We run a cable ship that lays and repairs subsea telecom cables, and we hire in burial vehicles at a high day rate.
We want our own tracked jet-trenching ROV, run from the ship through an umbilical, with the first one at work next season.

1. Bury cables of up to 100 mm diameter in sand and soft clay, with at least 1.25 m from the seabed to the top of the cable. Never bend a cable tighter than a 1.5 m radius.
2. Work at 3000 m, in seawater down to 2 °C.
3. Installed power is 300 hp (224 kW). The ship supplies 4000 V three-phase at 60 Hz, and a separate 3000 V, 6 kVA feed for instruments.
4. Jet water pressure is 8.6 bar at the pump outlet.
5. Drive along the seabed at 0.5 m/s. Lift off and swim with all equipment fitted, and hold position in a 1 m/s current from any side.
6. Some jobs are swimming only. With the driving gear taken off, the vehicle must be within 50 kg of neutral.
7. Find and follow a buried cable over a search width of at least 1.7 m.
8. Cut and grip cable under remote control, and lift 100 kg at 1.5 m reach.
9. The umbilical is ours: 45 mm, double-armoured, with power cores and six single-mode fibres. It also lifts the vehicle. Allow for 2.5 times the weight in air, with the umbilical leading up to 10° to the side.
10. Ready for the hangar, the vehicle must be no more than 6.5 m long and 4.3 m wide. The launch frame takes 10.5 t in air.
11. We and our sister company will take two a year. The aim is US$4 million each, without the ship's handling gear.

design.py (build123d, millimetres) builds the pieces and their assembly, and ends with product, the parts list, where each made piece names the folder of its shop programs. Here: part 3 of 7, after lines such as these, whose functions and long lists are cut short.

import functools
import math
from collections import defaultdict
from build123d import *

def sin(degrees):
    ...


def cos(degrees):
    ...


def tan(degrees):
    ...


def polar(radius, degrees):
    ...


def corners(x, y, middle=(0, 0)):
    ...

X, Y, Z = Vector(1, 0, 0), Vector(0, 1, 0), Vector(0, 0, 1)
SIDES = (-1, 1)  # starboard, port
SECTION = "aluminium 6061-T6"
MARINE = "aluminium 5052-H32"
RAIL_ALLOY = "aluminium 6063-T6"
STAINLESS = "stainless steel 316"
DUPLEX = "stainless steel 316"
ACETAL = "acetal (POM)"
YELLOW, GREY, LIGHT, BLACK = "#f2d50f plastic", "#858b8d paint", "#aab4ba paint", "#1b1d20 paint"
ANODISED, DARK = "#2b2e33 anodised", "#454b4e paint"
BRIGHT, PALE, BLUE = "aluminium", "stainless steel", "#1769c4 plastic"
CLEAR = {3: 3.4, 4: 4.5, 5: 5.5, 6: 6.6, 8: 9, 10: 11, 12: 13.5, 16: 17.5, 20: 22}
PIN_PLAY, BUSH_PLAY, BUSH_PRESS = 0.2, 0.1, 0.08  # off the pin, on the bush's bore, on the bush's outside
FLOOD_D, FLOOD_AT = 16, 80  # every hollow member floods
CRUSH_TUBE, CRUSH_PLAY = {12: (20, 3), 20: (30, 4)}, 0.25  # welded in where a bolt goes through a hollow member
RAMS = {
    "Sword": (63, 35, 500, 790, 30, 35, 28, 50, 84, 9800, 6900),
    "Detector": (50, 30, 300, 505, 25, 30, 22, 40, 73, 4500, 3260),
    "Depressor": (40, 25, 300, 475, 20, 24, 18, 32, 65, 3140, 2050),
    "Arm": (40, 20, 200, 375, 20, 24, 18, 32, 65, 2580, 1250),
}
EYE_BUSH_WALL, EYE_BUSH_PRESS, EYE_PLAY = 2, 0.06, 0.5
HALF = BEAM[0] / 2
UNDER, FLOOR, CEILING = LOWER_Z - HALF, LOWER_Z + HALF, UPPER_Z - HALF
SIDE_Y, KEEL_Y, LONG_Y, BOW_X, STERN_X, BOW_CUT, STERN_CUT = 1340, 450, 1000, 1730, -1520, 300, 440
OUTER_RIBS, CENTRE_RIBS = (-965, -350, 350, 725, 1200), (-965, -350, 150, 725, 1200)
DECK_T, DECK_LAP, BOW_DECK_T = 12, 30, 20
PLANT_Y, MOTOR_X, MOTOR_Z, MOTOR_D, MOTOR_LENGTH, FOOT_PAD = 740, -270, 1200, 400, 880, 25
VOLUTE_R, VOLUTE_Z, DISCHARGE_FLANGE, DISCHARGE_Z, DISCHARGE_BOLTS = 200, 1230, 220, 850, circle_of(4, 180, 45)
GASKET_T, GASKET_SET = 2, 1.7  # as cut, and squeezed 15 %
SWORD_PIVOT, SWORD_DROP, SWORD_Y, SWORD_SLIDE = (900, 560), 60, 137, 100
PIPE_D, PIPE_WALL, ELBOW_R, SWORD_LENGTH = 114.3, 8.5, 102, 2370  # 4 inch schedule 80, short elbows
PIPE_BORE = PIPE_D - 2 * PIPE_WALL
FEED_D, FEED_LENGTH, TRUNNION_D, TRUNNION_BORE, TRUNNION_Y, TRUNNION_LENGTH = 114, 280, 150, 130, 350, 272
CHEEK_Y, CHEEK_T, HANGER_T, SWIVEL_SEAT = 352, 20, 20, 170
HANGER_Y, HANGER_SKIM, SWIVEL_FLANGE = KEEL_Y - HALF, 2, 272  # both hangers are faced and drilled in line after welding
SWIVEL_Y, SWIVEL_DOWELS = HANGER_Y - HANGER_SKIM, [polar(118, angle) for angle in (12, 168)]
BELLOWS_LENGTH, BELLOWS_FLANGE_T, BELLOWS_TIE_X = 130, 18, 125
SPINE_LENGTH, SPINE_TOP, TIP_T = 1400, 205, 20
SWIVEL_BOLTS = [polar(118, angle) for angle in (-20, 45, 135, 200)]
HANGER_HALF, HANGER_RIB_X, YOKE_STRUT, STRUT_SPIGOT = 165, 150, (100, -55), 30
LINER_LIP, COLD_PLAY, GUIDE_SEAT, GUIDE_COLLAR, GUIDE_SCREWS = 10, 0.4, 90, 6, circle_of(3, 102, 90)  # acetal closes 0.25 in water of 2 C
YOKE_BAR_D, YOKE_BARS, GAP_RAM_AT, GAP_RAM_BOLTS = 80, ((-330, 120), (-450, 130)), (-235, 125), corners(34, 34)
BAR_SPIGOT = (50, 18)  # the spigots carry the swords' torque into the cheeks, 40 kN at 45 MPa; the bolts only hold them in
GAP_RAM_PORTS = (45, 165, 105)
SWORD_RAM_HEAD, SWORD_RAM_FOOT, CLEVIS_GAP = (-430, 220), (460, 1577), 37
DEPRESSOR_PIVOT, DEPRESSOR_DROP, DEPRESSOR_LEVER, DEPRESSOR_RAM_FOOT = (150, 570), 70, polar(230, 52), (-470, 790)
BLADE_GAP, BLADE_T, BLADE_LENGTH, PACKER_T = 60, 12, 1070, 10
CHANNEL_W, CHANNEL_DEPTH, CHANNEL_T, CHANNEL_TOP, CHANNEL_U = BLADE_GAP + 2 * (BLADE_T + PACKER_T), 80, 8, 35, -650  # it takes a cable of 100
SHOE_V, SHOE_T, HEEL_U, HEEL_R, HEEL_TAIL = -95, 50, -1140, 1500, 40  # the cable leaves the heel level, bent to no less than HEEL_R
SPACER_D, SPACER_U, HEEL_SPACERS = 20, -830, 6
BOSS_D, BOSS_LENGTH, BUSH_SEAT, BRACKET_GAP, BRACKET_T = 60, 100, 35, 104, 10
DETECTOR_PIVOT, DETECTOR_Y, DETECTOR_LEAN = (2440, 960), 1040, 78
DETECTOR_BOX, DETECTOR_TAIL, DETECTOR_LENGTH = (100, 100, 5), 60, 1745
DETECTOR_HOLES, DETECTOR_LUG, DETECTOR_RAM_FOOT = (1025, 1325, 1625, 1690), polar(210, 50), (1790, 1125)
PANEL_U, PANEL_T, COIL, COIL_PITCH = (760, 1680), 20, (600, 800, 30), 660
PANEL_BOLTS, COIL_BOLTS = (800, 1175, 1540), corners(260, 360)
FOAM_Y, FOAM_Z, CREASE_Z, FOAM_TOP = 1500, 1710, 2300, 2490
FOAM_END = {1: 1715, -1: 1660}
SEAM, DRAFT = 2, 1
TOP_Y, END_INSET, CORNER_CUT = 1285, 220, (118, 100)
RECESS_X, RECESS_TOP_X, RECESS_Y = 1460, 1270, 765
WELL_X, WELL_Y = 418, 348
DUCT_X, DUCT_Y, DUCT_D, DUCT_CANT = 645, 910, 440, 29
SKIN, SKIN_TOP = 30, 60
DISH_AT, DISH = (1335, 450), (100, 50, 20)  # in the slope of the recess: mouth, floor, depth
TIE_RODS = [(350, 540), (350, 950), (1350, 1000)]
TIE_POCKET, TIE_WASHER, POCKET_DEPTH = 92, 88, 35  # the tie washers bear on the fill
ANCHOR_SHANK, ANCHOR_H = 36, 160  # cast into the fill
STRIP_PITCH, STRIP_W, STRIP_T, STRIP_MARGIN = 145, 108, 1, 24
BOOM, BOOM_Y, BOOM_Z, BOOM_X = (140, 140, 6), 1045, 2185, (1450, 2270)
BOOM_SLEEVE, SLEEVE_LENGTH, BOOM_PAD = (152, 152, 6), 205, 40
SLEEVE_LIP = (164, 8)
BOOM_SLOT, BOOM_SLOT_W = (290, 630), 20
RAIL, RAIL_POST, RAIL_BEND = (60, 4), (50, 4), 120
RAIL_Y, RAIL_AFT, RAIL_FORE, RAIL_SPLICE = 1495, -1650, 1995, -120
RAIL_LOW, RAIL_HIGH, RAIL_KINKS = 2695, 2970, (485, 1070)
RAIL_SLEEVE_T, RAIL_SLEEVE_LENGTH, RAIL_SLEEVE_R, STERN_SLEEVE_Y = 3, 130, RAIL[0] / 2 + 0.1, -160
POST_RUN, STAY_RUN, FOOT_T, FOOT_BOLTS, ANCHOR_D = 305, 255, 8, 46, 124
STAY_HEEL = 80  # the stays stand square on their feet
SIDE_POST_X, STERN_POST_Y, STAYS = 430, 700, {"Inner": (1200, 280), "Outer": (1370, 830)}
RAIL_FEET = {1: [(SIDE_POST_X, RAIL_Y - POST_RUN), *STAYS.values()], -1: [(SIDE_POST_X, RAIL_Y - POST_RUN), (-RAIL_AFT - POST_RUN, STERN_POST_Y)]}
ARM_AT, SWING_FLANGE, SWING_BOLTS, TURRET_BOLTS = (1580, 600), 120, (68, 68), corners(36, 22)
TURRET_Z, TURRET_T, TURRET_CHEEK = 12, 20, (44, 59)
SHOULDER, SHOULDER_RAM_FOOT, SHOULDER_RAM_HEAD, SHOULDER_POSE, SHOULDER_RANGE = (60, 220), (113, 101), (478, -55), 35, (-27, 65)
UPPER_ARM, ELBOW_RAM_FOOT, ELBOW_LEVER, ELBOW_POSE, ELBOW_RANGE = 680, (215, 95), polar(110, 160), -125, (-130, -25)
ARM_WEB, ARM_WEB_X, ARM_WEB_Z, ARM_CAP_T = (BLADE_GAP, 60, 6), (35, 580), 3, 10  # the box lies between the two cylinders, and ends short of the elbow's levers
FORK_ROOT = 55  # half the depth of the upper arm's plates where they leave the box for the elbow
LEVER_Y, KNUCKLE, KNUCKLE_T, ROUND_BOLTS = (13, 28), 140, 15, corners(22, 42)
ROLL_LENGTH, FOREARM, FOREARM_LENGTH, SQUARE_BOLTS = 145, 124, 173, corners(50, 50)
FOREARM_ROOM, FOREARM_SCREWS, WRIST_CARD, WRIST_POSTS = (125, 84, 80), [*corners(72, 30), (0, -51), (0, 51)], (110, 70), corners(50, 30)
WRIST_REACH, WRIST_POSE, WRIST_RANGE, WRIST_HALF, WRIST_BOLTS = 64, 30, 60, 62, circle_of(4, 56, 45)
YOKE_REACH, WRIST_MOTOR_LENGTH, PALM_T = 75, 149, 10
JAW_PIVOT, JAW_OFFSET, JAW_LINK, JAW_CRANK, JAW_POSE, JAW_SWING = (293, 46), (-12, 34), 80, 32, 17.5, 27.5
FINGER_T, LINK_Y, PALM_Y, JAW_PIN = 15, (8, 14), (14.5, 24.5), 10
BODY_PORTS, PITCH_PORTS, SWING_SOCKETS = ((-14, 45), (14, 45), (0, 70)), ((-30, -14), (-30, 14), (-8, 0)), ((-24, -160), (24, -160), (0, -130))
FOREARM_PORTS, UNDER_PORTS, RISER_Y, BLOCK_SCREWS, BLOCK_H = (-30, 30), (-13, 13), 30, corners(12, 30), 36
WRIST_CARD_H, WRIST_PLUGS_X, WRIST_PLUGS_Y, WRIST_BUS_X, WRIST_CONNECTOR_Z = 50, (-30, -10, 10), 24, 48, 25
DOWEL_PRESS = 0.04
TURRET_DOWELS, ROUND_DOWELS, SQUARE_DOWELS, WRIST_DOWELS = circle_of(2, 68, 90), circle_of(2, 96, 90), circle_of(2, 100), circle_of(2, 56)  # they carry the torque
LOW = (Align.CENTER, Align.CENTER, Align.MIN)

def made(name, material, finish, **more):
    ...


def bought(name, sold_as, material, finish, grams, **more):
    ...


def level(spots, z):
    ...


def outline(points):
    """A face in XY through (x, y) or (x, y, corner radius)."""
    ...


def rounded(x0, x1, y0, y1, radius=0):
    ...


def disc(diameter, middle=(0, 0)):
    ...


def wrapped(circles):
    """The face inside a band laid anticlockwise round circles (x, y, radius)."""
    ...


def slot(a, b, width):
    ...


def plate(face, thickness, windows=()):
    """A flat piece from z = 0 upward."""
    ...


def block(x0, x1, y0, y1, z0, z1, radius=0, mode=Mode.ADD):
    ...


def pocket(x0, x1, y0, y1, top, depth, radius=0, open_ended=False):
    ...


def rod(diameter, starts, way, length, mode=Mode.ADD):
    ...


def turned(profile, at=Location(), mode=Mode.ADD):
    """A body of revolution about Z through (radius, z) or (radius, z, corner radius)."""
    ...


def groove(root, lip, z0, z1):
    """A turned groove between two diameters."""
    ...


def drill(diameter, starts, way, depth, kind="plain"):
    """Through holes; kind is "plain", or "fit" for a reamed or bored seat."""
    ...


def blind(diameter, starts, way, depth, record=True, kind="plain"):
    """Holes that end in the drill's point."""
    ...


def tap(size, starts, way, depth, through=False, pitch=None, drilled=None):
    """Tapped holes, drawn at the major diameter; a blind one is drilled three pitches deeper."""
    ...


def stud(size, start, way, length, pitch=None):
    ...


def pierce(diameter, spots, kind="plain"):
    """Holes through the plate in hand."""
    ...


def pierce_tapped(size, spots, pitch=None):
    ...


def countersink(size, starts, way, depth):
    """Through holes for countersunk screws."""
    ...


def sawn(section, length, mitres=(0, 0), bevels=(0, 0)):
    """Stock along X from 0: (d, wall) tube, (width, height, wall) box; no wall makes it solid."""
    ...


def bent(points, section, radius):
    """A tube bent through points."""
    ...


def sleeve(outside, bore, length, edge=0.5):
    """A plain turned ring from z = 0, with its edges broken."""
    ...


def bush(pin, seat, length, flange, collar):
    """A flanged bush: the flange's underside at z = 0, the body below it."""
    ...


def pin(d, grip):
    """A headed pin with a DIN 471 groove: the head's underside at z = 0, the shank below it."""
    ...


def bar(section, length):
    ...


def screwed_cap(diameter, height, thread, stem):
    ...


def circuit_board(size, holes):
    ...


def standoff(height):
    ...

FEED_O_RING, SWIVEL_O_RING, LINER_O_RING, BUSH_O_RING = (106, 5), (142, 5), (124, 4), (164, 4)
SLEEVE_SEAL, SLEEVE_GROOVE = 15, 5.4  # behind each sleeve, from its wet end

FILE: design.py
@made("Sword lug", STAINLESS, PALE)
def make_sword_lug():
    (x, z), base = YOKE_BARS[0], PIPE_D / 2
    edge = [(-SPINE_LENGTH, base), (x + 150, base), (GAP_RAM_AT[0] + 28, z + 35, 25), (x + 40, SPINE_TOP, 50), (YOKE_BARS[1][0] - 70, SPINE_TOP, 200), (-SPINE_LENGTH, base + 12)]
    with BuildPart() as lug:
        plate(outline(edge), CHEEK_T, [disc(YOKE_BAR_D + 6, YOKE_BARS[1])])
        pierce(GUIDE_SEAT, [YOKE_BARS[0]], "fit")
        pierce_tapped(5, [(x + a, z + b) for a, b in GUIDE_SCREWS])
        pierce(CLEAR[16], [GAP_RAM_AT])
    return lug.part


@made("Guide bush", "phosphor bronze", "phosphor bronze")
def make_guide_bush():
    with BuildPart() as guide:
        add(bush(YOKE_BAR_D + 0.2, GUIDE_SEAT, CHEEK_T, GUIDE_SEAT + 24, GUIDE_COLLAR))
        drill(CLEAR[5], level(GUIDE_SCREWS, GUIDE_COLLAR), -Z, GUIDE_COLLAR)
    return guide.part


@made("Yoke bar", DUPLEX, PALE)
def make_yoke_bar():
    r, spigot, end = YOKE_BAR_D / 2, (BAR_SPIGOT[0] - 0.1) / 2, CHEEK_Y + BAR_SPIGOT[1]
    with BuildPart() as part:
        half = [(0, -end), (spigot - 1, -end), (spigot, 1 - end), (spigot, -CHEEK_Y), (r - 1, -CHEEK_Y), (r, 1 - CHEEK_Y)]
        turned([*half, *[(x, -z) for x, z in reversed(half)]])
        for s in SIDES:
            tap(20, [(0, 0, s * end)], Z * -s, 48)
    return part.part


@made("Yoke strut", STAINLESS, PALE)
def make_yoke_strut():
    """It holds the cheeks apart against the water's thrust on the trunnions, 11 kN."""
    spigot, end = (STRUT_SPIGOT - 0.2) / 2, CHEEK_Y + CHEEK_T - 2
    with BuildPart() as strut:
        half = [(0, -end), (spigot - 1, -end), (spigot, 1 - end), (spigot, -CHEEK_Y), (24, -CHEEK_Y), (25, 1 - CHEEK_Y)]
        turned([*half, *[(x, -z) for x, z in reversed(half)]])
    return strut.part


@made("Yoke cheek", STAINLESS, PALE)
def make_yoke_cheek():
    with BuildPart() as cheek:
        plate(wrapped([(0, 0, 105), (*SWORD_RAM_HEAD, 55), (*YOKE_BARS[1], 50), (0, 0, 105), (*YOKE_STRUT, 38)]), CHEEK_T, [disc(TRUNNION_D + 0.1)])
        pierce(STRUT_SPIGOT, [YOKE_STRUT], "fit")
        pierce(BAR_SPIGOT[0], YOKE_BARS, "fit")
        pierce(30, [SWORD_RAM_HEAD], "fit")
        pierce(26, [GAP_RAM_AT])
        pierce_tapped(8, [(GAP_RAM_AT[0] + x, GAP_RAM_AT[1] + z) for x, z in GAP_RAM_BOLTS])
    return cheek.part


CLEVIS_WEB_X = SWORD_RAM_HEAD[0] + 95


@made("Clevis plate", STAINLESS, PALE)
def make_clevis_plate():
    x, z = SWORD_RAM_HEAD
    with BuildPart() as clevis:
        plate(outline([(x - 45, z - 45, 38), (CLEVIS_WEB_X + 30, z - 45, 8), (CLEVIS_WEB_X + 30, z + 25, 8), (x - 45, z + 50, 38)]), CHEEK_T)
        pierce(30, [SWORD_RAM_HEAD], "fit")
    return clevis.part


@made("Clevis web", STAINLESS, PALE)
def make_clevis_web():
    with BuildPart() as web:
        plate(rounded(-24, 24, 0, CLEVIS_GAP), CHEEK_T)
    return web.part


@made("Trunnion", STAINLESS, PALE)
def make_trunnion():
    """Its lip holds the liner against the water."""
    r, bore, lip = TRUNNION_D / 2 - 0.1, TRUNNION_BORE / 2, FEED_D / 2 + 2
    with BuildPart() as trunnion:
        turned([(bore, LINER_LIP), (lip, LINER_LIP), (lip, 0), (r, 0), (r, TRUNNION_LENGTH - 3), (r - 1, TRUNNION_LENGTH), (bore + 1.2, TRUNNION_LENGTH), (bore, TRUNNION_LENGTH - 3)])
        groove(SWIVEL_O_RING[0], TRUNNION_D + 2, TRUNNION_LENGTH - 30, TRUNNION_LENGTH - 23.4)
    return trunnion.part


@made("Trunnion liner", ACETAL, "#e8e6df plastic")
def make_trunnion_liner():
    length = TRUNNION_LENGTH - LINER_LIP
    with BuildPart() as liner:
        add(sleeve(TRUNNION_BORE + BUSH_PRESS, FEED_D + COLD_PLAY, length, 1))
        groove(LINER_O_RING[0], TRUNNION_BORE + 2, length - SLEEVE_SEAL - SLEEVE_GROOVE / 2, length - SLEEVE_SEAL + SLEEVE_GROOVE / 2)
    return liner.part


SWIVEL_LENGTH, SWIVEL_DEPTH = PLANT_Y - ELBOW_R - SWIVEL_Y, TRUNNION_Y + TRUNNION_LENGTH + 2 - SWIVEL_Y


@made("Swivel bush", ACETAL, "#e8e6df plastic")
def make_swivel_bush():
    """The water presses its collar on the yoke's cheek; the collar is cut away round the trunnion's weld."""
    r, bore, collar = (SWIVEL_SEAT + BUSH_PRESS) / 2, (TRUNNION_D + COLD_PLAY) / 2, SWIVEL_Y - CHEEK_Y - CHEEK_T - 0.5
    with BuildPart() as part:
        turned([(bore + 1, -SWIVEL_DEPTH), (r - 1, -SWIVEL_DEPTH), (r, 2 - SWIVEL_DEPTH), (r, 0), (88.5, 0), (88.5, collar), (bore + 9, collar), (bore, collar - 12), (bore, 1 - SWIVEL_DEPTH)])
        groove(BUSH_O_RING[0], SWIVEL_SEAT + 2, SLEEVE_SEAL - SWIVEL_DEPTH - SLEEVE_GROOVE / 2, SLEEVE_SEAL - SWIVEL_DEPTH + SLEEVE_GROOVE / 2)
    return part.part


@made("Swivel housing", STAINLESS, PALE)
def make_swivel_housing():
    seat, bore, r = SWIVEL_SEAT / 2, PIPE_BORE / 2, SWIVEL_FLANGE / 2
    with BuildPart() as housing:
        turned([(seat, 3), (seat + 1.2, 0), (r - 1, 0), (r, 1), (r, 19), (r - 1, 20), (96, 20), (96, SWIVEL_LENGTH - 3), (93, SWIVEL_LENGTH), (bore, SWIVEL_LENGTH), (bore, SWIVEL_DEPTH), (seat, SWIVEL_DEPTH)])
        drill(CLEAR[16], level(SWIVEL_BOLTS, 20), -Z, 20)
        drill(12, level(SWIVEL_DOWELS, 20), -Z, 20, "fit")
    return housing.part


BELLOWS_Z = DISCHARGE_Z - GASKET_SET - BELLOWS_LENGTH
RISER_TOP = BELLOWS_Z - GASKET_SET - 20


@made("Riser", STAINLESS, PALE)
def make_riser():
    return bar((PIPE_D, PIPE_WALL), RISER_TOP - SWORD_PIVOT[1] - ELBOW_R)


def pipe_flange(thickness):  # DN100 PN16, with four of its eight holes
    with BuildPart() as flange:
        plate(disc(DISCHARGE_FLANGE), thickness, [disc(PIPE_BORE)])
        pierce(CLEAR[16], DISCHARGE_BOLTS)
    return flange.part


@made("Riser flange", STAINLESS, PALE)
def make_riser_flange():
    return pipe_flange(20)


@made("Riser gasket", "rubber NBR", "black rubber")
def make_riser_gasket():
    return pipe_flange(GASKET_T)


@bought("Expansion joint", "tied expansion joint DN100 PN16, 130 long, EPDM bellows between 316 flanges, takes 10 mm and 10 degrees, ties set after fitting", STAINLESS, "black rubber", 9600)
def make_expansion_joint():
    """It lets the swivel keep its line, wherever the pump stands."""
    r, t, top = PIPE_D / 2, BELLOWS_FLANGE_T, BELLOWS_LENGTH - BELLOWS_FLANGE_T
    with BuildPart() as joint:
        for z in (0, top):
            rod(DISCHARGE_FLANGE, [(0, 0, z)], Z, t)
            block(-BELLOWS_TIE_X - 15, BELLOWS_TIE_X + 15, -20, 20, z, z + t, 14)
        turned([(0, t), (r, t), (r, t + 12, 8), (r + 18, BELLOWS_LENGTH / 2, 40), (r, top - 12, 8), (r, top), (0, top)])
        rod(12, [(s * BELLOWS_TIE_X, 0, t) for s in SIDES], Z, top - t)
        rod(PIPE_BORE, [(0, 0, 0)], Z, BELLOWS_LENGTH, Mode.SUBTRACT)
        tap(16, level(DISCHARGE_BOLTS, 0), Z, t, through=True)
        drill(CLEAR[16], level(DISCHARGE_BOLTS, top), Z, t)
    return joint.part


GAP_RAM = "hydraulic cylinder 40/22 x 100, subsea, front flange, M16 rod end, with transducer and load-holding valve, 210 bar"


@bought("Gap cylinder", GAP_RAM, STAINLESS, BLACK, 3000)
def make_gap_cylinder():
    """Z points outboard from the yoke's cheek."""
    with BuildPart() as barrel:
        block(-44, 44, -44, 44, 0, 15, 8)
        turned([(0, 15), (27, 15), (27, 190, 4), (0, 190)])
        rod(22, [(0, 0, z) for z in GAP_RAM_PORTS], Y, 36)
        turned([(0, 0), (11.05, 0), (11.05, 40), (20, 40), (20, 40 + SWORD_SLIDE + 30), (0, 40 + SWORD_SLIDE + 30)], mode=Mode.SUBTRACT)
        drill(CLEAR[8], level(GAP_RAM_BOLTS, 15), -Z, 15)
    return barrel.part


@bought("Gap rod", GAP_RAM, STAINLESS, "chrome", 1200)
def make_gap_rod():
    shoulder = SWORD_Y + CHEEK_T / 2 - CHEEK_Y - CHEEK_T
    with BuildPart() as piston:
        turned([(0, shoulder), (11, shoulder), (11, 40), (19.95, 40), (19.95, 70), (0, 70)])
        stud(16, (0, 0, shoulder), -Z, 44)
    return piston.part


@made("Pin 30x78", DUPLEX, PALE)
def make_pin_30x78():
    return pin(30, 78)


# ---------------------------------------------------------------- depressor


@made("Depressor hanger", MARINE, GREY)
def make_depressor_hanger():
    """Its stay leads the cylinder's thrust, 26 kN, back to the rib that carries the cylinder's foot."""
    top, rib = UNDER - DEPRESSOR_PIVOT[1], CENTRE_RIBS[1] - DEPRESSOR_PIVOT[0]
    stay = [(-48, top), (-48, 68, 20), (rib + 48, top - 8, 5), (rib + 48, top), (rib - 48, top), (rib - 48, top - 32, 20)]
    with BuildPart() as hanger:
        plate(outline([(-20, -48, 47), (48, -48, 47), (48, top), *stay]), BRACKET_T)
        pierce(25, [(0, 0)], "fit")
    return hanger.part


@made("Depressor ram lug", MARINE, GREY)
def make_depressor_ram_lug():
    (x, z), rib = DEPRESSOR_RAM_FOOT, CENTRE_RIBS[1]
    with BuildPart() as lug:
        plate(outline([(x - 36, z - 36, 35), (rib + 40, z + 20, 20), (rib + 40, UNDER), (rib - HALF, UNDER), (rib - HALF, UNDER + 70), (rib - HALF - 25, UNDER + 70), (x - 36, z + 25, 20)]), BLADE_T)
        pierce(20, [DEPRESSOR_RAM_FOOT], "fit")
    return lug.part


@made("Depressor blade", MARINE, GREY)
def make_depressor_blade():
    (x, z), low, high = DEPRESSOR_LEVER, SHOE_V + SHOE_T + 1, CHANNEL_TOP + 24
    edge = [(-BLADE_LENGTH, high, 15), (-BLADE_LENGTH, low, 15), (CHANNEL_U + 50, low, 300), (60, -65, 60), (x + 62, z + 22, 34), (x - 22, z + 62, 34), (-40, 70, 100)]
    with BuildPart() as blade:
        plate(outline(edge), BLADE_T, [disc(BOSS_D + 0.4), slot((-200, 2), (-520, 2), 50)])
        pierce(20, [DEPRESSOR_LEVER], "fit")
    return blade.part


@made("Depressor packer", MARINE, GREY)
def make_depressor_packer():
    with BuildPart() as packer:
        plate(rounded(12 - BLADE_LENGTH, CHANNEL_U + 12, SHOE_V + SHOE_T + 13, CHANNEL_TOP + 12, 10), PACKER_T)
    return packer.part


def heel(v, tail_r):
    """A line that runs aft at v, and curves up round the heel: its rounded corner, and its tail."""
    radius = HEEL_R + SHOE_V - v
    reach = radius * tan(DEPRESSOR_DROP / 2)
    run, rise = polar(reach + HEEL_TAIL, DEPRESSOR_DROP)
    return (HEEL_U - reach, v, radius), (HEEL_U - reach - run, v + rise, tail_r)

def shoe_spacers():
    round_heel = [polar(HEEL_R - SHOE_T / 2, -90 - DEPRESSOR_DROP * k / (HEEL_SPACERS - 1)) for k in range(HEEL_SPACERS)]
    return [(SPACER_U, SHOE_V + SHOE_T / 2), *[(HEEL_U + u, SHOE_V + HEEL_R + v) for u, v in round_heel]]


def depressor_cheek(side):
    """It stands proud of the shoe, and keeps the cable under it. Its screws are sunk, to pass the swords' jets."""
    low = SHOE_V - CHANNEL_DEPTH
    edge = [(CHANNEL_U, CHANNEL_TOP, 10), *heel(CHANNEL_TOP, 30), *reversed(heel(low, 30)), (CHANNEL_U - 170, low, 150), (CHANNEL_U, SHOE_V + 20, 30)]
    weld_slots = [slot((u, -5), (u - 100, -5), 24) for u in (CHANNEL_U - 50, 165 - BLADE_LENGTH)]
    with BuildPart() as cheek:
        plate(outline(edge), CHANNEL_T, weld_slots)
        countersink(8, level(shoe_spacers(), CHANNEL_T * (side < 0)), Z * side, CHANNEL_T)
    return cheek.part


@made("Starboard depressor cheek", MARINE, GREY)
def make_starboard_depressor_cheek():
    return depressor_cheek(-1)


@made("Port depressor cheek", MARINE, GREY)
def make_port_depressor_cheek():
    return depressor_cheek(1)


@made("Depressor shoe", "HDPE", "#e4e4dc plastic")
def make_depressor_shoe():
    """Two lie side by side as the channel's floor."""
    top = SHOE_V + SHOE_T
    edge = [(CHANNEL_U, top, 3), *heel(top, 8), *reversed(heel(SHOE_V, 35)), (CHANNEL_U - 110, SHOE_V, 300), (CHANNEL_U, top - 12, 5)]
    with BuildPart() as shoe:
        plate(outline(edge), CHANNEL_W / 2)
        pierce(SPACER_D + 1, shoe_spacers())
    return shoe.part


@made("Shoe spacer", SECTION, ANODISED)
def make_shoe_spacer():
    with BuildPart() as spacer:
        sawn((SPACER_D, 0), CHANNEL_W)
        for x, way in ((0, X), (CHANNEL_W, -X)):
            tap(8, [(x, 0, 0)], way, 22)
    return spacer.part


@made("Pivot boss", SECTION, LIGHT)
def make_pivot_boss():
    return sleeve(BOSS_D, BUSH_SEAT, BOSS_LENGTH)


@made("Pivot bush", ACETAL, "#e8e6df plastic")
def make_pivot_bush():
    return bush(25, BUSH_SEAT, 30, 50, 1.5)


def pin_boss(kind, gap):
    """It carries a cylinder's pin close beside the eye, and is reamed in line with its plate after welding."""
    d, width = RAMS[kind][4:6]
    r, length = d / 2 + 8, (gap - width) / 2 - EYE_PLAY
    with BuildPart() as boss:
        turned([(0, 0), (r, 0), (r, length - 1), (r - 1, length), (0, length)])
        drill(d, [(0, 0, length)], -Z, length, "fit")
    return boss.part


@made("Short boss", SECTION, ANODISED)
def make_short_boss():
    return pin_boss("Arm", BLADE_GAP)


@made("Depressor boss", SECTION, GREY)
def make_depressor_boss():
    return pin_boss("Depressor", BLADE_GAP)


@made("Pin 20x85", DUPLEX, PALE)
def make_pin_20x85():
    return pin(20, 85)


@made("Pin 25x125", DUPLEX, PALE)
def make_pin_25x125():
    return pin(25, 125)


# ---------------------------------------------------------------- detection frame


def detector_bracket(face, jaws):
    """Its jaws are welded over and under the beam, whose front is at face; the drive's 8100 N m shears these seams to under 30 MPa."""
    (x, z), heel = DETECTOR_PIVOT, face - jaws
    root = [(heel, FLOOR + 50, 20), (heel, FLOOR), (face, FLOOR), (face, UNDER), (heel, UNDER), (heel, UNDER - 40, 20), (face + 40, UNDER - 70, 100)]
    edge = [*root, (2000, z - 90, 200), (x + 36, z - 90, 50), (2548, 1212, 5), (2070, 1335, 20), (1745, 1185, 30)]
    with BuildPart() as bracket:
        plate(outline(edge), BRACKET_T)
        pierce(25, [DETECTOR_PIVOT, DETECTOR_RAM_FOOT], "fit")
    return bracket.part


@made("Detector bracket", MARINE, LIGHT)
def make_detector_bracket():
    return detector_bracket(BOW_X + HALF, 90)


@made("Corner bracket", MARINE, LIGHT)
def make_corner_bracket():
    """The outer plate stands on the slanted corner beam; its square edge and the beam's front make a groove for the weld."""
    past_corner = DETECTOR_Y + BRACKET_GAP / 2 - (SIDE_Y - BOW_CUT)
    return detector_bracket(BOW_X + HALF * math.sqrt(2) - past_corner, 130)


@made("Bracket tie", MARINE, LIGHT)
def make_bracket_tie():
    with BuildPart() as tie:
        plate(rounded(0, 160, -BRACKET_GAP / 2, BRACKET_GAP / 2), BRACKET_T)
    return tie.part


@made("Detector arm", SECTION, LIGHT)
def make_detector_arm():
    with BuildPart() as arm:
        sawn(DETECTOR_BOX, DETECTOR_TAIL + DETECTOR_LENGTH)
        drill(BOSS_D + 0.4, [(DETECTOR_TAIL, HALF, 0)], -Y, 2 * HALF, "wide")
        drill(45, [(DETECTOR_TAIL + u, HALF, 0) for u in DETECTOR_HOLES], -Y, 2 * HALF, "wide")
        drill(CRUSH_TUBE[12][0] + CRUSH_PLAY, [(DETECTOR_TAIL + u, 0, HALF) for u in PANEL_BOLTS], -Z, 2 * HALF)
    return arm.part


@made("Detector bar", SECTION, "#5a6066 paint")
def make_detector_bar():
    length = 2 * (DETECTOR_Y - HALF)
    with BuildPart() as top:
        sawn(DETECTOR_BOX, length)
        drill(40, [(length * (k + 0.5) / 10, HALF, 0) for k in range(10)], -Y, 2 * HALF, "wide")
    return top.part


@made("Detector arm cap", MARINE, LIGHT)
def make_detector_arm_cap():
    with BuildPart() as cap:
        plate(rounded(-48, 48, -48, 48, 6), 5)
    return cap.part


@made("Detector lug", MARINE, LIGHT)
def make_detector_lug():
    u, v = DETECTOR_LUG
    with BuildPart() as lug:
        plate(outline([(u - 75, HALF), (u + 95, HALF), (u + 30, v + 36, 34), (u - 32, v + 36, 34)]), BLADE_T)
        pierce(25, [DETECTOR_LUG], "fit")
    return lug.part


@made("Long boss", SECTION, LIGHT)
def make_long_boss():
    return pin_boss("Detector", BRACKET_GAP)


@made("Pin 25x57", DUPLEX, PALE)
def make_pin_25x57():
    return pin(25, 57)


COILS = [(k * COIL_PITCH, sum(PANEL_U) / 2) for k in (-1, 0, 1)]


@made("Detector panel", "HDPE", BLUE)
def make_detector_panel():
    """Drawn in y and u."""
    windows = [rounded(y + a - 100, y + a + 100, u + b - 145, u + b + 145, 50) for y, u in COILS for a, b in corners(125, 170)]
    with BuildPart() as panel:
        plate(rounded(-DETECTOR_Y - HALF, DETECTOR_Y + HALF, *PANEL_U, 20), PANEL_T, windows)
        pierce(CLEAR[12], [(s * DETECTOR_Y, u) for s in SIDES for u in PANEL_BOLTS] + [(y + a, u + b - 30) for y, u in COILS for a, b in COIL_BOLTS])
    return panel.part


@bought("Search coil", "pulse-induction search coil for buried cable, 600 x 800, 3000 m, 24 V 20 W", "polyurethane", "#1a58b0 plastic", 9000)
def make_search_coil():
    width, length, thickness = COIL
    with BuildPart() as coil:
        plate(rounded(-width / 2, width / 2, -length / 2, length / 2, 60), thickness, [rounded(70 - width / 2, width / 2 - 70, 70 - length / 2, length / 2 - 70, 40)])
        pierce(CLEAR[12], COIL_BOLTS)
    return coil.part


@bought("Coil knob", "knob nut M12, white nylon with a stainless insert, 36 across", "PA6", "#f0f0ea plastic", 28)
def make_coil_knob():
    with BuildPart() as knob:
        turned([(0, 0), (18, 0), (18, 8), (12, 12), (12, 38, 4), (0, 38)])
        tap(12, [(0, 0, 0)], Z, 24)
    return knob.part


# ---------------------------------------------------------------- buoyancy


def both_sides(spots):
    return [(x, s * y) for x, y in spots for s in SIDES]


def duct_axis(side):
    """The middle of the duct's mouth, and the way out of it."""
    return Vector(DUCT_X, side * DUCT_Y, FOAM_TOP), Vector(0, -side * sin(DUCT_CANT), cos(DUCT_CANT))


def drafted(point, x, y, lean=DRAFT):
    """An upright face through a point of the underside, with its outward normal."""
    return Vector(*point, FOAM_Z), Vector(x, y).normalized() * cos(lean) + Z * sin(lean)


def facet(a, b, c):
    normal = (Vector(b) - Vector(a)).cross(Vector(c) - Vector(a)).normalized()
    return Vector(a), normal * math.copysign(1, normal.Z)


def bounded(faces, inset=0, x0=-200, z0=FOAM_Z - 100, z1=FOAM_TOP + 100):
    """What lies behind all these faces."""
    with BuildPart() as part:
        block(x0, 2000, -1700, 1700, z0, z1)
        for point, normal in faces:
            split(bisect_by=Plane(origin=point - normal * inset, z_dir=normal), keep=Keep.BOTTOM)
    return part.part


def hull_faces(end):
    length, lean, (cut_x, cut_y) = FOAM_END[end], (CREASE_Z - FOAM_Z) * tan(DRAFT), CORNER_CUT
    slip = lean * (math.hypot(cut_x, cut_y) - cut_x) / cut_y, lean * (math.hypot(cut_x, cut_y) - cut_y) / cut_x
    faces = [drafted((length, 0), 1, 0), facet((length - lean, 0, CREASE_Z), (length - lean, 1, CREASE_Z), (length - END_INSET, 0, FOAM_TOP))]
    for s in SIDES:
        shoulder, cheek = (length - cut_x - slip[0], s * (FOAM_Y - lean), CREASE_Z), (length - lean, s * (FOAM_Y - cut_y - slip[1]), CREASE_Z)
        faces += [drafted((0, s * FOAM_Y), 0, s), drafted((length, s * (FOAM_Y - cut_y)), cut_y, s * cut_x)]
        faces += [facet(shoulder, (0, shoulder[1], CREASE_Z), (0, s * TOP_Y, FOAM_TOP)), facet(shoulder, cheek, (length - END_INSET - 20, s * (TOP_Y - 20), FOAM_TOP))]
    return faces


def recess_slope():
    return facet((RECESS_X - 10, 0, CREASE_Z), (RECESS_X - 10, 1, CREASE_Z), (RECESS_TOP_X, 0, FOAM_TOP))


def openings(end, inset=0):
    """The lift well and, in the bow, the recess."""
    walls = lambda y: [drafted((0, s * y), 0, s, -DRAFT) for s in SIDES]
    cuts = [bounded([drafted((WELL_X, 0), 1, 0, -DRAFT), *walls(WELL_Y)], -inset)]
    if end > 0:
        point, normal = recess_slope()
        cuts += [bounded([back, *walls(RECESS_Y)], -inset) for back in (drafted((RECESS_X, 0), -1, 0, -DRAFT), (point, -normal))]
    return cuts


def duct(side):
    mouth, up = duct_axis(side)
    with BuildPart() as part:
        rod(DUCT_D, [mouth + up * 400], -up, 1700)
    return part.part


def hull(end, inset=0, top=FOAM_TOP):
    with BuildPart() as part:
        add(bounded(hull_faces(end), inset, SEAM, FOAM_Z, top))
        add(openings(end, inset), mode=Mode.SUBTRACT)
    return part.part


def skin_room(end):
    """The room inside the skin, open to the underside and the seam"""
    return hull(end, SKIN, FOAM_TOP - SKIN_TOP)


def boom_window(side):
    return bounded([(Vector(FOAM_END[1] - 45, side * BOOM_Y, BOOM_Z) + way * (BOOM[0] / 2 + 0.5), way * cos(DRAFT) - X * sin(DRAFT)) for way in (Y, -Y, Z, -Z)], x0=FOAM_END[1] - 45)


@functools.cache
def skin(end):
    """Cast in syntactic foam rated for 3000 m, 460 kg/m3, and hard-coated."""
    with BuildPart() as part:
        add(hull(end))
        add(skin_room(end), mode=Mode.SUBTRACT)
        add([duct(s) for s in SIDES] + [boom_window(s) for s in SIDES if end > 0], mode=Mode.SUBTRACT)
        for diameter, spots, top, depth in (
            (TIE_POCKET, TIE_RODS, FOAM_TOP, SKIN_TOP),
            (ANCHOR_D + 2, RAIL_FEET[end], FOAM_TOP, POCKET_DEPTH),
            (ANCHOR_SHANK + 2, RAIL_FEET[end], FOAM_TOP - POCKET_DEPTH, SKIN_TOP - POCKET_DEPTH),
        ):
            with Locations(*level(both_sides(spots), top - depth)):
                Cone(diameter / 2 - depth * tan(DRAFT), diameter / 2, depth, align=LOW, mode=Mode.SUBTRACT)
        (point, normal), (mouth, floor, depth) = recess_slope(), DISH
        for x, y in both_sides([DISH_AT]) * (end > 0):
            with Locations(Plane(origin=(x, y, point.Z - (x - point.X) * normal.X / normal.Z), z_dir=-normal)):
                Cone(mouth / 2, floor / 2, depth, align=LOW, mode=Mode.SUBTRACT)
    return part.part


@functools.cache
def fill(end):
    """It is poured into the upturned skin in six lifts, each cured before the next, round the rail's anchors and cores for the ducts and tie rods."""
    with BuildPart() as part:
        add(skin_room(end))
        add([duct(s) for s in SIDES], mode=Mode.SUBTRACT)
        rod(CLEAR[20] + 2, level(both_sides(TIE_RODS), FOAM_Z), Z, FOAM_TOP - FOAM_Z, Mode.SUBTRACT)
        with Locations(*level(both_sides(RAIL_FEET[end]), FOAM_TOP - POCKET_DEPTH)):
            add(make_rail_anchor(), mode=Mode.SUBTRACT)
        for s in SIDES * (end > 0):
            block(BOOM_X[0], BOOM_X[1], s * BOOM_Y - BOOM[0] / 2, s * BOOM_Y + BOOM[0] / 2, BOOM_Z - BOOM[1] / 2, BOOM_Z + BOOM[1] / 2, mode=Mode.SUBTRACT)
    return part.part


@made("Fore buoyancy skin", "foam", YELLOW)
def make_fore_buoyancy_skin():
    return skin(1)


@made("Aft buoyancy skin", "foam", YELLOW)
def make_aft_buoyancy_skin():
    return skin(-1)


FILL = "low-exotherm syntactic casting resin with macrospheres, 3000 m, 460 kg/m3, yellow, poured"


@bought("Fore buoyancy fill", FILL + ", fore charge", "epoxy resin", YELLOW, None)
def make_fore_buoyancy_fill():
    return fill(1)


@bought("Aft buoyancy fill", FILL + ", aft charge", "epoxy resin", YELLOW, None)
def make_aft_buoyancy_fill():
    return fill(-1)


@made("Tie washer", STAINLESS, PALE)
def make_tie_washer():
    with BuildPart() as washer:
        plate(disc(TIE_WASHER), 6)
        pierce(20.4, [(0, 0)])
    return washer.part


@functools.cache
def grit_row(end, row):
    """The lengths of tape in one row on the port side, from the seam outward."""
    y, margin = (row + 0.5) * STRIP_PITCH, STRIP_MARGIN
    start = WELL_X + 14 + margin if y < WELL_Y + 20 else margin
    stop = (RECESS_TOP_X if end > 0 and y < RECESS_Y else FOAM_END[end] - END_INSET) - margin
    oval = DUCT_D / 2 / cos(DUCT_CANT) - DUCT_D / 2
    with BuildSketch() as tape:
        add(rounded(start, stop, y - STRIP_W / 2, min(y + STRIP_W / 2, TOP_Y - 6)))
        add(slot((DUCT_X, DUCT_Y - oval), (DUCT_X, DUCT_Y + oval), DUCT_D + margin), mode=Mode.SUBTRACT)
        for half, spots in ((TIE_POCKET / 2 + 6, TIE_RODS), (ANCHOR_D / 2 + 10, RAIL_FEET[end])):
            for x, at in spots:
                if abs(at - y) < half + STRIP_W / 2 - 0.1:
                    whole = abs(at - y) < half - STRIP_W / 2 + 40
                    add(rounded(x - half, x + half, at - half - 60 * whole, at + half + 60 * whole), mode=Mode.SUBTRACT)
    return [face for face in tape.faces().sort_by(Axis.X) if face.area > 5000]


def grit_strip(end, row, count):
    with BuildPart() as strip:
        plate(grit_row(end, row)[count].moved(Location((0, -(row + 0.5) * STRIP_PITCH, 0))), STRIP_T)
    return strip.part


@made("Grit strip A", "rubber EPDM", "#33373d rubber")
def make_grit_strip_a():
    return grit_strip(1, 0, 0)


@made("Grit strip B", "rubber EPDM", "#33373d rubber")
def make_grit_strip_b():
    return grit_strip(1, 1, 0)


@made("Grit strip C", "rubber EPDM", "#33373d rubber")
def make_grit_strip_c():
    return grit_strip(1, 2, 0)


@made("Grit strip D", "rubber EPDM", "#33373d rubber")
def make_grit_strip_d():
    return grit_strip(1, 3, 0)


@made("Grit strip E", "rubber EPDM", "#33373d rubber")
def make_grit_strip_e():
    return grit_strip(1, 3, 1)


@made("Grit strip F", "rubber EPDM", "#33373d rubber")
def make_grit_strip_f():
    return grit_strip(1, 4, 0)


@made("Grit strip G", "rubber EPDM", "#33373d rubber")
def make_grit_strip_g():
    return grit_strip(1, 5, 0)


@made("Grit strip H", "rubber EPDM", "#33373d rubber")
def make_grit_strip_h():
    return grit_strip(1, 5, 1)


@made("Grit strip I", "rubber EPDM", "#33373d rubber")
def make_grit_strip_i():
    return grit_strip(1, 6, 1)


@made("Grit strip J", "rubber EPDM", "#33373d rubber")
def make_grit_strip_j():
    return grit_strip(1, 7, 0)


@made("Grit strip K", "rubber EPDM", "#33373d rubber")
def make_grit_strip_k():
    return grit_strip(1, 7, 1)


@made("Grit strip L", "rubber EPDM", "#33373d rubber")
def make_grit_strip_l():
    return grit_strip(1, 8, 0)


@made("Grit strip M", "rubber EPDM", "#33373d rubber")
def make_grit_strip_m():
    return grit_strip(1, 8, 1)


@made("Grit strip N", "rubber EPDM", "#33373d rubber")
def make_grit_strip_n():
    return grit_strip(-1, 0, 0)


@made("Grit strip O", "rubber EPDM", "#33373d rubber")
def make_grit_strip_o():
    return grit_strip(-1, 3, 1)


@made("Grit strip P", "rubber EPDM", "#33373d rubber")
def make_grit_strip_p():
    return grit_strip(-1, 4, 0)


@made("Grit strip Q", "rubber EPDM", "#33373d rubber")
def make_grit_strip_q():
    return grit_strip(-1, 5, 1)


@made("Grit strip R", "rubber EPDM", "#33373d rubber")
def make_grit_strip_r():
    return grit_strip(-1, 6, 1)


@made("Grit strip S", "rubber EPDM", "#33373d rubber")
def make_grit_strip_s():
    return grit_strip(-1, 7, 1)


@made("Grit strip T", "rubber EPDM", "#33373d rubber")
def make_grit_strip_t():
    return grit_strip(-1, 8, 1)


GRIT = {  # module: each length of tape, and the rows that it lies in
    1: [(f"Grit strip {letter}", rows) for letter, rows in {"A": [0], "B": [1], "C": [2], "D": [3, 6], "E": [3], "F": [4], "G": [5], "H": [5], "I": [6], "J": [7], "K": [7], "L": [8], "M": [8]}.items()],
    -1: [(f"Grit strip {letter}", rows) for letter, rows in {"N": [0, 1, 2], "D": [3, 6], "O": [3], "P": [4], "G": [5], "Q": [5], "R": [6], "J": [7], "S": [7], "L": [8], "T": [8]}.items()],
}


@made("Boom", SECTION, BLACK)
def make_boom():
    with BuildPart() as boom:
        sawn(BOOM, BOOM_X[1] - BOOM_X[0])
        drill(FLOOD_D, [(x, 0, -BOOM[1] / 2) for x in (340, 560)], Z, BOOM[2])
        extrude(Plane.XZ.location * slot(*[(x, 0) for x in BOOM_SLOT], BOOM_SLOT_W), amount=BOOM[0], both=True, mode=Mode.SUBTRACT)
    return boom.part


@made("Boom sleeve", SECTION, LIGHT)
def make_boom_sleeve():
    with BuildPart() as part:
        sawn(BOOM_SLEEVE, SLEEVE_LENGTH)
    return part.part


@made("Sleeve lip", MARINE, LIGHT)
def make_sleeve_lip():
    outside, inside = SLEEVE_LIP[0] / 2, BOOM[0] / 2 + 0.3
    with BuildPart() as lip:
        plate(rounded(-outside, outside, -outside, outside, 15), SLEEVE_LIP[1], [rounded(-inside, inside, -inside, inside, 1.5 * BOOM[2])])
    return lip.part


@made("Boom pad", "rubber EPDM", "black rubber")
def make_boom_pad():
    """Its back half is bonded into the sleeve."""
    inside = BOOM_SLEEVE[0] - 2 * BOOM_SLEEVE[2]
    with BuildPart() as pad:
        sawn((inside, inside, 0), 2 * BOOM_PAD)
    return pad.part


# ---------------------------------------------------------------- guard rail


@made("Stern rail", RAIL_ALLOY, BRIGHT)
def make_stern_rail():
    with BuildPart() as rail:
        bent([(RAIL_SPLICE, RAIL_Y, 0), (RAIL_AFT, RAIL_Y, 0), (RAIL_AFT, -RAIL_Y, 0), (RAIL_SPLICE, -RAIL_Y, 0)], RAIL, RAIL_BEND)
        drill(8, [(RAIL_AFT, 0, -RAIL[0] / 2)], Z, RAIL[1] + 2)  # floods the rail
    return rail.part


def bow_rail(side):
    y, rise = side * RAIL_Y, RAIL_HIGH - RAIL_LOW
    with BuildPart() as rail:
        bent([(RAIL_SPLICE, y, 0), (RAIL_KINKS[0], y, 0), (RAIL_KINKS[1], y, rise), (RAIL_FORE, y, rise), (RAIL_FORE, 0, rise)], RAIL, RAIL_BEND)
    return rail.part


@made("Starboard rail", RAIL_ALLOY, BRIGHT)
def make_starboard_rail():
    return bow_rail(-1)


@made("Port rail", RAIL_ALLOY, BRIGHT)
def make_port_rail():
    return bow_rail(1)


@made("Rail sleeve", MARINE, BRIGHT)
def make_rail_sleeve():
    """A rolled half shell; two are welded round the rail."""
    outside = RAIL_SLEEVE_R + RAIL_SLEEVE_T
    with BuildPart() as shell:
        plate(disc(2 * outside), RAIL_SLEEVE_LENGTH, [disc(2 * RAIL_SLEEVE_R)])
        split(bisect_by=Plane.YZ)
    return shell.part


POST_RISE, STAY_RISE = RAIL_LOW - FOAM_TOP - FOOT_T, RAIL_HIGH - FOAM_TOP - FOOT_T
POST_SLOPE = math.degrees(math.atan2(POST_RISE, POST_RUN))


@made("Rail post", RAIL_ALLOY, BRIGHT)
def make_rail_post():
    """Along X from its foot; its top is coped to the rail, which lies along Z."""
    length = math.hypot(POST_RUN, POST_RISE)
    with BuildPart() as post:
        sawn(RAIL_POST, length - 14, mitres=(POST_SLOPE - 90, 0))
        drill(RAIL[0], [(length, 0, RAIL[0] / 2)], -Z, RAIL[0])
        drill(8, [(length / 2, 0, -RAIL_POST[0] / 2)], Z, RAIL_POST[1] + 2)
    return post.part


def rail_stay(foot):
    """Bent in XY: it rises along Y from its foot at the origin, and is coped to the rail."""
    reach = RAIL_FORE - foot
    with BuildPart() as stay:
        bent([(0, 0, 0), (0, STAY_HEEL, 0), (STAY_RUN, STAY_RISE, 0), (reach - 22, STAY_RISE, 0)], RAIL_POST, 100)
        drill(RAIL[0], [(reach, STAY_RISE, RAIL[0] / 2)], -Z, RAIL[0])
        drill(8, [(0, STAY_HEEL / 4, -RAIL_POST[0] / 2)], Z, RAIL_POST[1] + 2)
    return stay.part


@made("Inner rail stay", RAIL_ALLOY, BRIGHT)
def make_inner_rail_stay():
    return rail_stay(STAYS["Inner"][0])


@made("Outer rail stay", RAIL_ALLOY, BRIGHT)
def make_outer_rail_stay():
    return rail_stay(STAYS["Outer"][0])


@made("Rail foot", MARINE, BRIGHT)
def make_rail_foot():
    with BuildPart() as foot:
        plate(disc(ANCHOR_D), FOOT_T)
        pierce(CLEAR[10], [(0, s * FOOT_BOLTS) for s in SIDES])
    return foot.part


@made("Rail anchor", SECTION, BRIGHT)
def make_rail_anchor():  # its head lies flush in the skin, its grooved shank in the fill
    r, shank, tip = ANCHOR_D / 2, ANCHOR_SHANK / 2, POCKET_DEPTH - ANCHOR_H
    with BuildPart() as anchor:
        turned([(0, tip), (shank - 1, tip), (shank, tip + 1), (shank, 0), (r - 1, 0), (r, 1), (r, POCKET_DEPTH - 1), (r - 1, POCKET_DEPTH), (0, POCKET_DEPTH)])
        for z in (tip + 15, tip + 50):
            groove(ANCHOR_SHANK - 8, ANCHOR_SHANK + 2, z, z + 15)
        tap(10, [(0, s * FOOT_BOLTS, POCKET_DEPTH) for s in SIDES], -Z, 24)
    return anchor.part


# ---------------------------------------------------------------- arms

ACTUATOR = "rotary actuator, {} N m at 210 bar, subsea, with tapered bearings, load-holding valves and angle sensor"
SWING, ROLL, WRIST_PITCH = ("swing " + ACTUATOR.format(1300), "forearm " + ACTUATOR.format(550), "wrist " + ACTUATOR.format(550))


@bought("Swing actuator", SWING, SECTION, ANODISED, 9500)
def make_swing_actuator():
    """It hangs under the deck, whose top is z = 0."""
    top = -BOW_DECK_T
    with BuildPart() as body:
        block(-84, 84, -84, 84, top - 22, top, 14)
        turned([(0, top - 180), (72, top - 180, 8), (72, top - 22), (0, top - 22)])
        rod(80.1, [(0, 0, top)], -Z, 150, Mode.SUBTRACT)
        tap(12, level(corners(*SWING_BOLTS), top), -Z, 22, through=True)
        rod(22, [(-50, y, top + z) for y, z in SWING_SOCKETS], -X, 38)
    return body.part


@bought("Swing shaft", SWING, STAINLESS, PALE, 6500)
def make_swing_shaft():
    with BuildPart() as shaft:
        turned([(0, -BOW_DECK_T - 149), (40, -BOW_DECK_T - 149), (40, 1 - BOW_DECK_T), (SWING_FLANGE / 2, 1 - BOW_DECK_T), (SWING_FLANGE / 2, TURRET_Z), (0, TURRET_Z)])
        tap(12, level(TURRET_BOLTS, TURRET_Z), -Z, 22)
        blind(12, level(TURRET_DOWELS, TURRET_Z), -Z, 16)
    return shaft.part


@made("Turret base", MARINE, ANODISED)
def make_turret_base():
    with BuildPart() as base:
        plate(rounded(-72, 160, -74, 74, 25), TURRET_T)
        pierce(CLEAR[12], TURRET_BOLTS)
        pierce(12 - DOWEL_PRESS, TURRET_DOWELS, "fit")
    return base.part


@made("Turret cheek", MARINE, ANODISED)
def make_turret_cheek():
    (x, z), low = SHOULDER, TURRET_Z + TURRET_T
    with BuildPart() as cheek:
        plate(outline([(-55, low), (148, low), (152, 118, 40), (x + 38, z + 46, 42), (x - 40, z + 46, 42)]), TURRET_CHEEK[1] - TURRET_CHEEK[0], [disc(56, (25, 105))])
        pierce(25, [SHOULDER], "fit")
        pierce(20, [SHOULDER_RAM_FOOT], "fit")
    return cheek.part


@made("Upper arm plate", MARINE, ANODISED)
def make_upper_arm_plate():
    (a, b), (c, d) = ELBOW_RAM_FOOT, SHOULDER_RAM_HEAD
    fork = [(ARM_WEB_X[1], -FORK_ROOT, 200), (UPPER_ARM + 45, -45, 44), (UPPER_ARM + 45, 45, 44), (ARM_WEB_X[1], FORK_ROOT, 200)]
    edge = [(-45, -45, 44), (c - 70, -45, 30), (c - 22, d - 32, 28), (c + 22, d - 32, 28), (c + 47, -FORK_ROOT, 30), *fork, (a + 130, 45, 60), (a + 22, b + 32, 28), (a - 22, b + 32, 28), (a - 130, 45, 60), (-45, 45, 44)]
    with BuildPart() as side:
        plate(outline(edge), BLADE_T)
        pierce(BUSH_SEAT, [(0, 0)], "fit")
        pierce(25, [(UPPER_ARM, 0)], "fit")
        pierce(20, [ELBOW_RAM_FOOT, SHOULDER_RAM_HEAD], "fit")
    return side.part


@made("Upper arm web", SECTION, ANODISED)
def make_upper_arm_web():
    """A box, welded to both plates along its corners: it carries the twist of a sideways pull at the hand."""
    return bar(ARM_WEB, ARM_WEB_X[1] - ARM_WEB_X[0])


@made("Upper arm cap", MARINE, ANODISED)
def make_upper_arm_cap():
    """It keeps the box's end square, and lets it flood."""
    width, height, _ = ARM_WEB
    with BuildPart() as cap:
        plate(rounded(-width / 2, width / 2, -height / 2, height / 2, 3), ARM_CAP_T)
        pierce(FLOOD_D, [(0, 0)])
    return cap.part


@made("Arm bush", "phosphor bronze", "phosphor bronze")
def make_arm_bush():
    return bush(25, BUSH_SEAT, BLADE_T, 48, 1.5)


@made("Turret boss", SECTION, ANODISED)
def make_turret_boss():
    return pin_boss("Arm", 2 * TURRET_CHEEK[0])


@made("Elbow lever", MARINE, ANODISED)
def make_elbow_lever():
    x, z = ELBOW_LEVER
    with BuildPart() as lever:
        plate(outline([(KNUCKLE, -40), (KNUCKLE, 40), (x + 8, z + 28, 24), (x - 48, z + 6, 24), (-14, -42, 40)]), LEVER_Y[1] - LEVER_Y[0])
        pierce(BUSH_SEAT, [(0, 0)], "fit")
        pierce(20, [ELBOW_LEVER], "fit")
    return lever.part


def round_flange(thickness, windows=()):
    with BuildPart() as flange:
        plate(disc(120), thickness, windows)
        pierce(CLEAR[8], ROUND_BOLTS)
        pierce(8 - DOWEL_PRESS, ROUND_DOWELS, "fit")
    return flange.part


@made("Knuckle plate", MARINE, ANODISED)
def make_knuckle_plate():
    return round_flange(KNUCKLE_T)


def round_body(length, bore, depth):
    """A round housing along Z, tapped in its back, with two ports and a socket on +X."""
    turned([(0, 0), (60, 0), (60, length, 4), (bore / 2 + 0.05, length), (bore / 2 + 0.05, length - depth), (0, length - depth)])
    tap(8, level(ROUND_BOLTS, 0), Z, 18)
    blind(8, level(ROUND_DOWELS, 0), Z, 15)
    rod(16, [(50, y, z) for y, z in BODY_PORTS], X, 22)


@bought("Roll actuator", ROLL, SECTION, ANODISED, 3400)
def make_roll_actuator():
    with BuildPart() as body:
        round_body(ROLL_LENGTH - 16, 56, 100)
    return body.part


@bought("Roll shaft", ROLL, "titanium grade 2", PALE, 2000)
def make_roll_shaft():
    with BuildPart() as shaft:
        block(-FOREARM / 2, FOREARM / 2, -FOREARM / 2, FOREARM / 2, ROLL_LENGTH - 15, ROLL_LENGTH, 8)
        rod(56, [(0, 0, ROLL_LENGTH - 15)], -Z, 100)
        drill(CLEAR[8], level(SQUARE_BOLTS, ROLL_LENGTH), -Z, 15)
        drill(8, [(z, y, ROLL_LENGTH) for y, z in SQUARE_DOWELS], -Z, 15)
    return shaft.part


@made("Forearm", SECTION, ANODISED)
def make_forearm():
    """The valve box of the wrist: along X about its middle, open to +Z. Each of its eight oil ports rises alone to the valve block."""
    (length, width, depth), half, end = FOREARM_ROOM, FOREARM / 2, FOREARM_LENGTH / 2
    with BuildPart() as box:
        block(-end, end, -half, half, -half, half)
        pocket(-length / 2, length / 2, -width / 2, width / 2, half, depth, 12)
        tap(5, level(FOREARM_SCREWS, half), -Z, 12)
        tap(3, level(WRIST_POSTS, half - depth), -Z, 8)
        for s in SIDES:
            tap(8, [(s * end, y, z) for y, z in SQUARE_BOLTS], X * -s, 18)
            blind(8 - DOWEL_PRESS, [(s * end, y, z) for y, z in SQUARE_DOWELS], X * -s, 13, kind="fit")
            tap(14, [(x, s * half, -40) for x in FOREARM_PORTS], Y * -s, 14, pitch=1.5, drilled=half - RISER_Y + 3)
            tap(14, [(x, UNDER_PORTS[s > 0], -half) for x in FOREARM_PORTS], Z, 13, pitch=1.5, drilled=18)
            tap(16, [(0, s * half, WRIST_CONNECTOR_Z)], Y * -s, half - width / 2, through=True, pitch=1.5)
        blind(5, [(x, s * RISER_Y, half - depth) for x in FOREARM_PORTS for s in SIDES], -Z, 22)
        blind(5, [(x, y, half - depth) for x in FOREARM_PORTS for y in UNDER_PORTS], -Z, 28)
        tap(5, level(BLOCK_SCREWS, half - depth), -Z, 12)
    return box.part


@bought("Wrist valve", "block of three 4/3 proportional valves, 4 L/min each, 210 bar, 24 V 0.4 A, with O-rings on its P, T and six work ports", SECTION, "black plastic", 720)
def make_wrist_valve():
    with BuildPart() as valve:
        block(-42, 42, -38, 38, 0, BLOCK_H, 4)
        drill(CLEAR[5], level(BLOCK_SCREWS, BLOCK_H), -Z, BLOCK_H)
    return valve.part


@made("Wrist board", "FR4", "green")
def make_wrist_board():
    return circuit_board(WRIST_CARD, WRIST_POSTS)


@bought("Long standoff", "board pillar M3, 50 high, stud and socket, brass", "brass C360", "brass", 11)
def make_long_standoff():
    return standoff(WRIST_CARD_H)


def forearm_cover(thickness, windows=()):
    with BuildPart() as cover:
        plate(rounded(-82, 82, -58, 58, 8), thickness, windows)
        pierce(CLEAR[5], FOREARM_SCREWS)
    return cover.part


@made("Forearm cover", MARINE, ANODISED)
def make_forearm_cover():
    with BuildPart() as cover:
        add(forearm_cover(5))
        pierce_tapped(5, [(0, 0)])
    return cover.part


@bought("Bleed screw", "sealing screw M5 x 5, pan head with an O-ring under it, 316", STAINLESS, PALE, 3)
def make_bleed_screw():
    return screwed_cap(10, 3.5, 5, 5)


@made("Forearm gasket", "rubber NBR", "black rubber")
def make_forearm_gasket():
    length, width, _ = FOREARM_ROOM
    return forearm_cover(GASKET_T, [rounded(-length / 2, length / 2, -width / 2, width / 2, 12)])


@bought("Wrist actuator", WRIST_PITCH, SECTION, ANODISED, 2600)
def make_wrist_actuator():
    """Its axis lies along Y, its foot toward -X."""
    half = FOREARM / 2
    with BuildPart() as body:
        block(-WRIST_REACH, 15 - WRIST_REACH, -half, half, -half, half)
        block(-WRIST_REACH, 0, -38, 38, -36, 36)
        rod(100, [(0, -40, 0)], Y, 80)
        rod(16, level(PITCH_PORTS, 30), Z, 36)
        rod(50.1, [(0, -40, 0)], Y, 80, Mode.SUBTRACT)
        drill(CLEAR[8], [(15 - WRIST_REACH, y, z) for y, z in SQUARE_BOLTS], -X, 15)
        drill(8, [(15 - WRIST_REACH, y, z) for y, z in SQUARE_DOWELS], -X, 15)
    return body.part


@bought("Wrist shaft", WRIST_PITCH, "titanium grade 2", PALE, 1600)
def make_wrist_shaft():
    with BuildPart() as shaft:
        rod(50, [(0, -41, 0)], Y, 82)
        for s in SIDES:
            rod(78, [(0, s * 41, 0)], Y * s, WRIST_HALF - 41)
            tap(8, [(x, s * WRIST_HALF, z) for x, z in WRIST_BOLTS], Y * -s, 14)
            blind(8, [(x, s * WRIST_HALF, z) for x, z in WRIST_DOWELS], Y * -s, 15)
    return shaft.part


@made("Wrist cheek", MARINE, ANODISED)
def make_wrist_cheek():
    with BuildPart() as cheek:
        plate(outline([(-42, -42, 41), (YOKE_REACH, -48), (YOKE_REACH, 48), (-42, 42, 41)]), 10)
        pierce(CLEAR[8], WRIST_BOLTS)
        pierce(8 - DOWEL_PRESS, WRIST_DOWELS, "fit")
    return cheek.part


@made("Wrist base", MARINE, ANODISED)
def make_wrist_base():
    with BuildPart() as base:
        plate(rounded(-58, 58, -WRIST_HALF - 20, WRIST_HALF + 20, 10), KNUCKLE_T)
        pierce(CLEAR[8], ROUND_BOLTS)
        pierce(8 - DOWEL_PRESS, ROUND_DOWELS, "fit")
    return base.part


WRIST_MOTOR = "wrist unit: gerotor motor 170 N m, endless, with rotary union, angle sensor and jaw cylinder 32 x 30, 210 bar"
PALM = YOKE_REACH + KNUCKLE_T + WRIST_MOTOR_LENGTH
CROSSHEAD_BACK = 32


@bought("Wrist motor", WRIST_MOTOR, SECTION, ANODISED, 3000)
def make_wrist_motor():
    with BuildPart() as body:
        round_body(WRIST_MOTOR_LENGTH - 26, 60, 95)
        rod(16, [(-50, y, z) for y, z in BODY_PORTS[:2]], -X, 22)
    return body.part


@bought("Wrist rotor", WRIST_MOTOR, "titanium grade 2", PALE, 1900)
def make_wrist_rotor():
    end = WRIST_MOTOR_LENGTH
    with BuildPart() as rotor:
        turned([(0, end - 120), (30, end - 120), (30, end - 25), (58, end - 25), (58, end), (10.05, end), (10.05, end - 40), (16, end - 40), (16, end - 90), (0, end - 90)])
        tap(8, level(ROUND_BOLTS, end), -Z, 16)
        blind(8, level(ROUND_DOWELS, end), -Z, 15)
    return rotor.part


@bought("Jaw piston", WRIST_MOTOR, STAINLESS, "chrome", 320)
def make_jaw_piston():
    end = WRIST_MOTOR_LENGTH
    shoulder = end + JAW_PIVOT[0] - CROSSHEAD_BACK - PALM
    with BuildPart() as piston:
        turned([(0, end - 75), (15.95, end - 75), (15.95, end - 55), (10, end - 55), (10, shoulder), (0, shoulder)])
        stud(10, (0, 0, shoulder), Z, 14)
    return piston.part


@made("Palm flange", STAINLESS, PALE)
def make_palm_flange():
    return round_flange(PALM_T, [disc(64)])


FOLLOWER_PIVOT = (JAW_PIVOT[0] + JAW_OFFSET[0], JAW_PIVOT[1] + JAW_OFFSET[1])

@made("Palm plate", STAINLESS, PALE)
def make_palm_plate():
    half = [(PALM + PALM_T, 52), (FOLLOWER_PIVOT[0] - 8, FOLLOWER_PIVOT[1] + 16, 12), (FOLLOWER_PIVOT[0] + 14, FOLLOWER_PIVOT[1] + 16, 12), (JAW_PIVOT[0] + 18, JAW_PIVOT[1] - 4, 12)]
    with BuildPart() as palm:
        plate(outline([*[(x, -z, *r) for x, z, *r in half], *reversed(half)]), PALM_Y[1] - PALM_Y[0])
        pierce(JAW_PIN - DOWEL_PRESS, both_sides([JAW_PIVOT, FOLLOWER_PIVOT]), "fit")
    return palm.part


@made("Crosshead", STAINLESS, PALE)
def make_crosshead():
    """The cranks' pins run in its two slots."""
    with BuildPart() as head:
        plate(rounded(-CROSSHEAD_BACK, 20, -27, 27, 4), FINGER_T, [slot((0, s * 13.5), (0, s * 40), JAW_PIN + 0.3) for s in SIDES])
        tap(10, [(-CROSSHEAD_BACK, 0, FINGER_T / 2)], X, 17)
    return head.part


CRANK_PIN = polar(JAW_CRANK, -90 - JAW_POSE)


@made("Jaw crank", STAINLESS, PALE)
def make_jaw_crank():
    with BuildPart() as crank:
        plate(wrapped([(*CRANK_PIN, 10), (JAW_LINK, 0, 11), (0, 0, 12)]), LINK_Y[1] - LINK_Y[0])
        pierce(JAW_PIN - DOWEL_PRESS, [CRANK_PIN, (JAW_LINK, 0)], "fit")
        pierce(JAW_PIN + 0.1, [(0, 0)], "fit")
    return crank.part


@made("Jaw link", STAINLESS, PALE)
def make_jaw_link():
    with BuildPart() as link:
        plate(slot((0, 0), (JAW_LINK, 0), 22), LINK_Y[1] - LINK_Y[0])
        pierce(JAW_PIN - DOWEL_PRESS, [(JAW_LINK, 0)], "fit")
        pierce(JAW_PIN + 0.1, [(0, 0)], "fit")
    return link.part
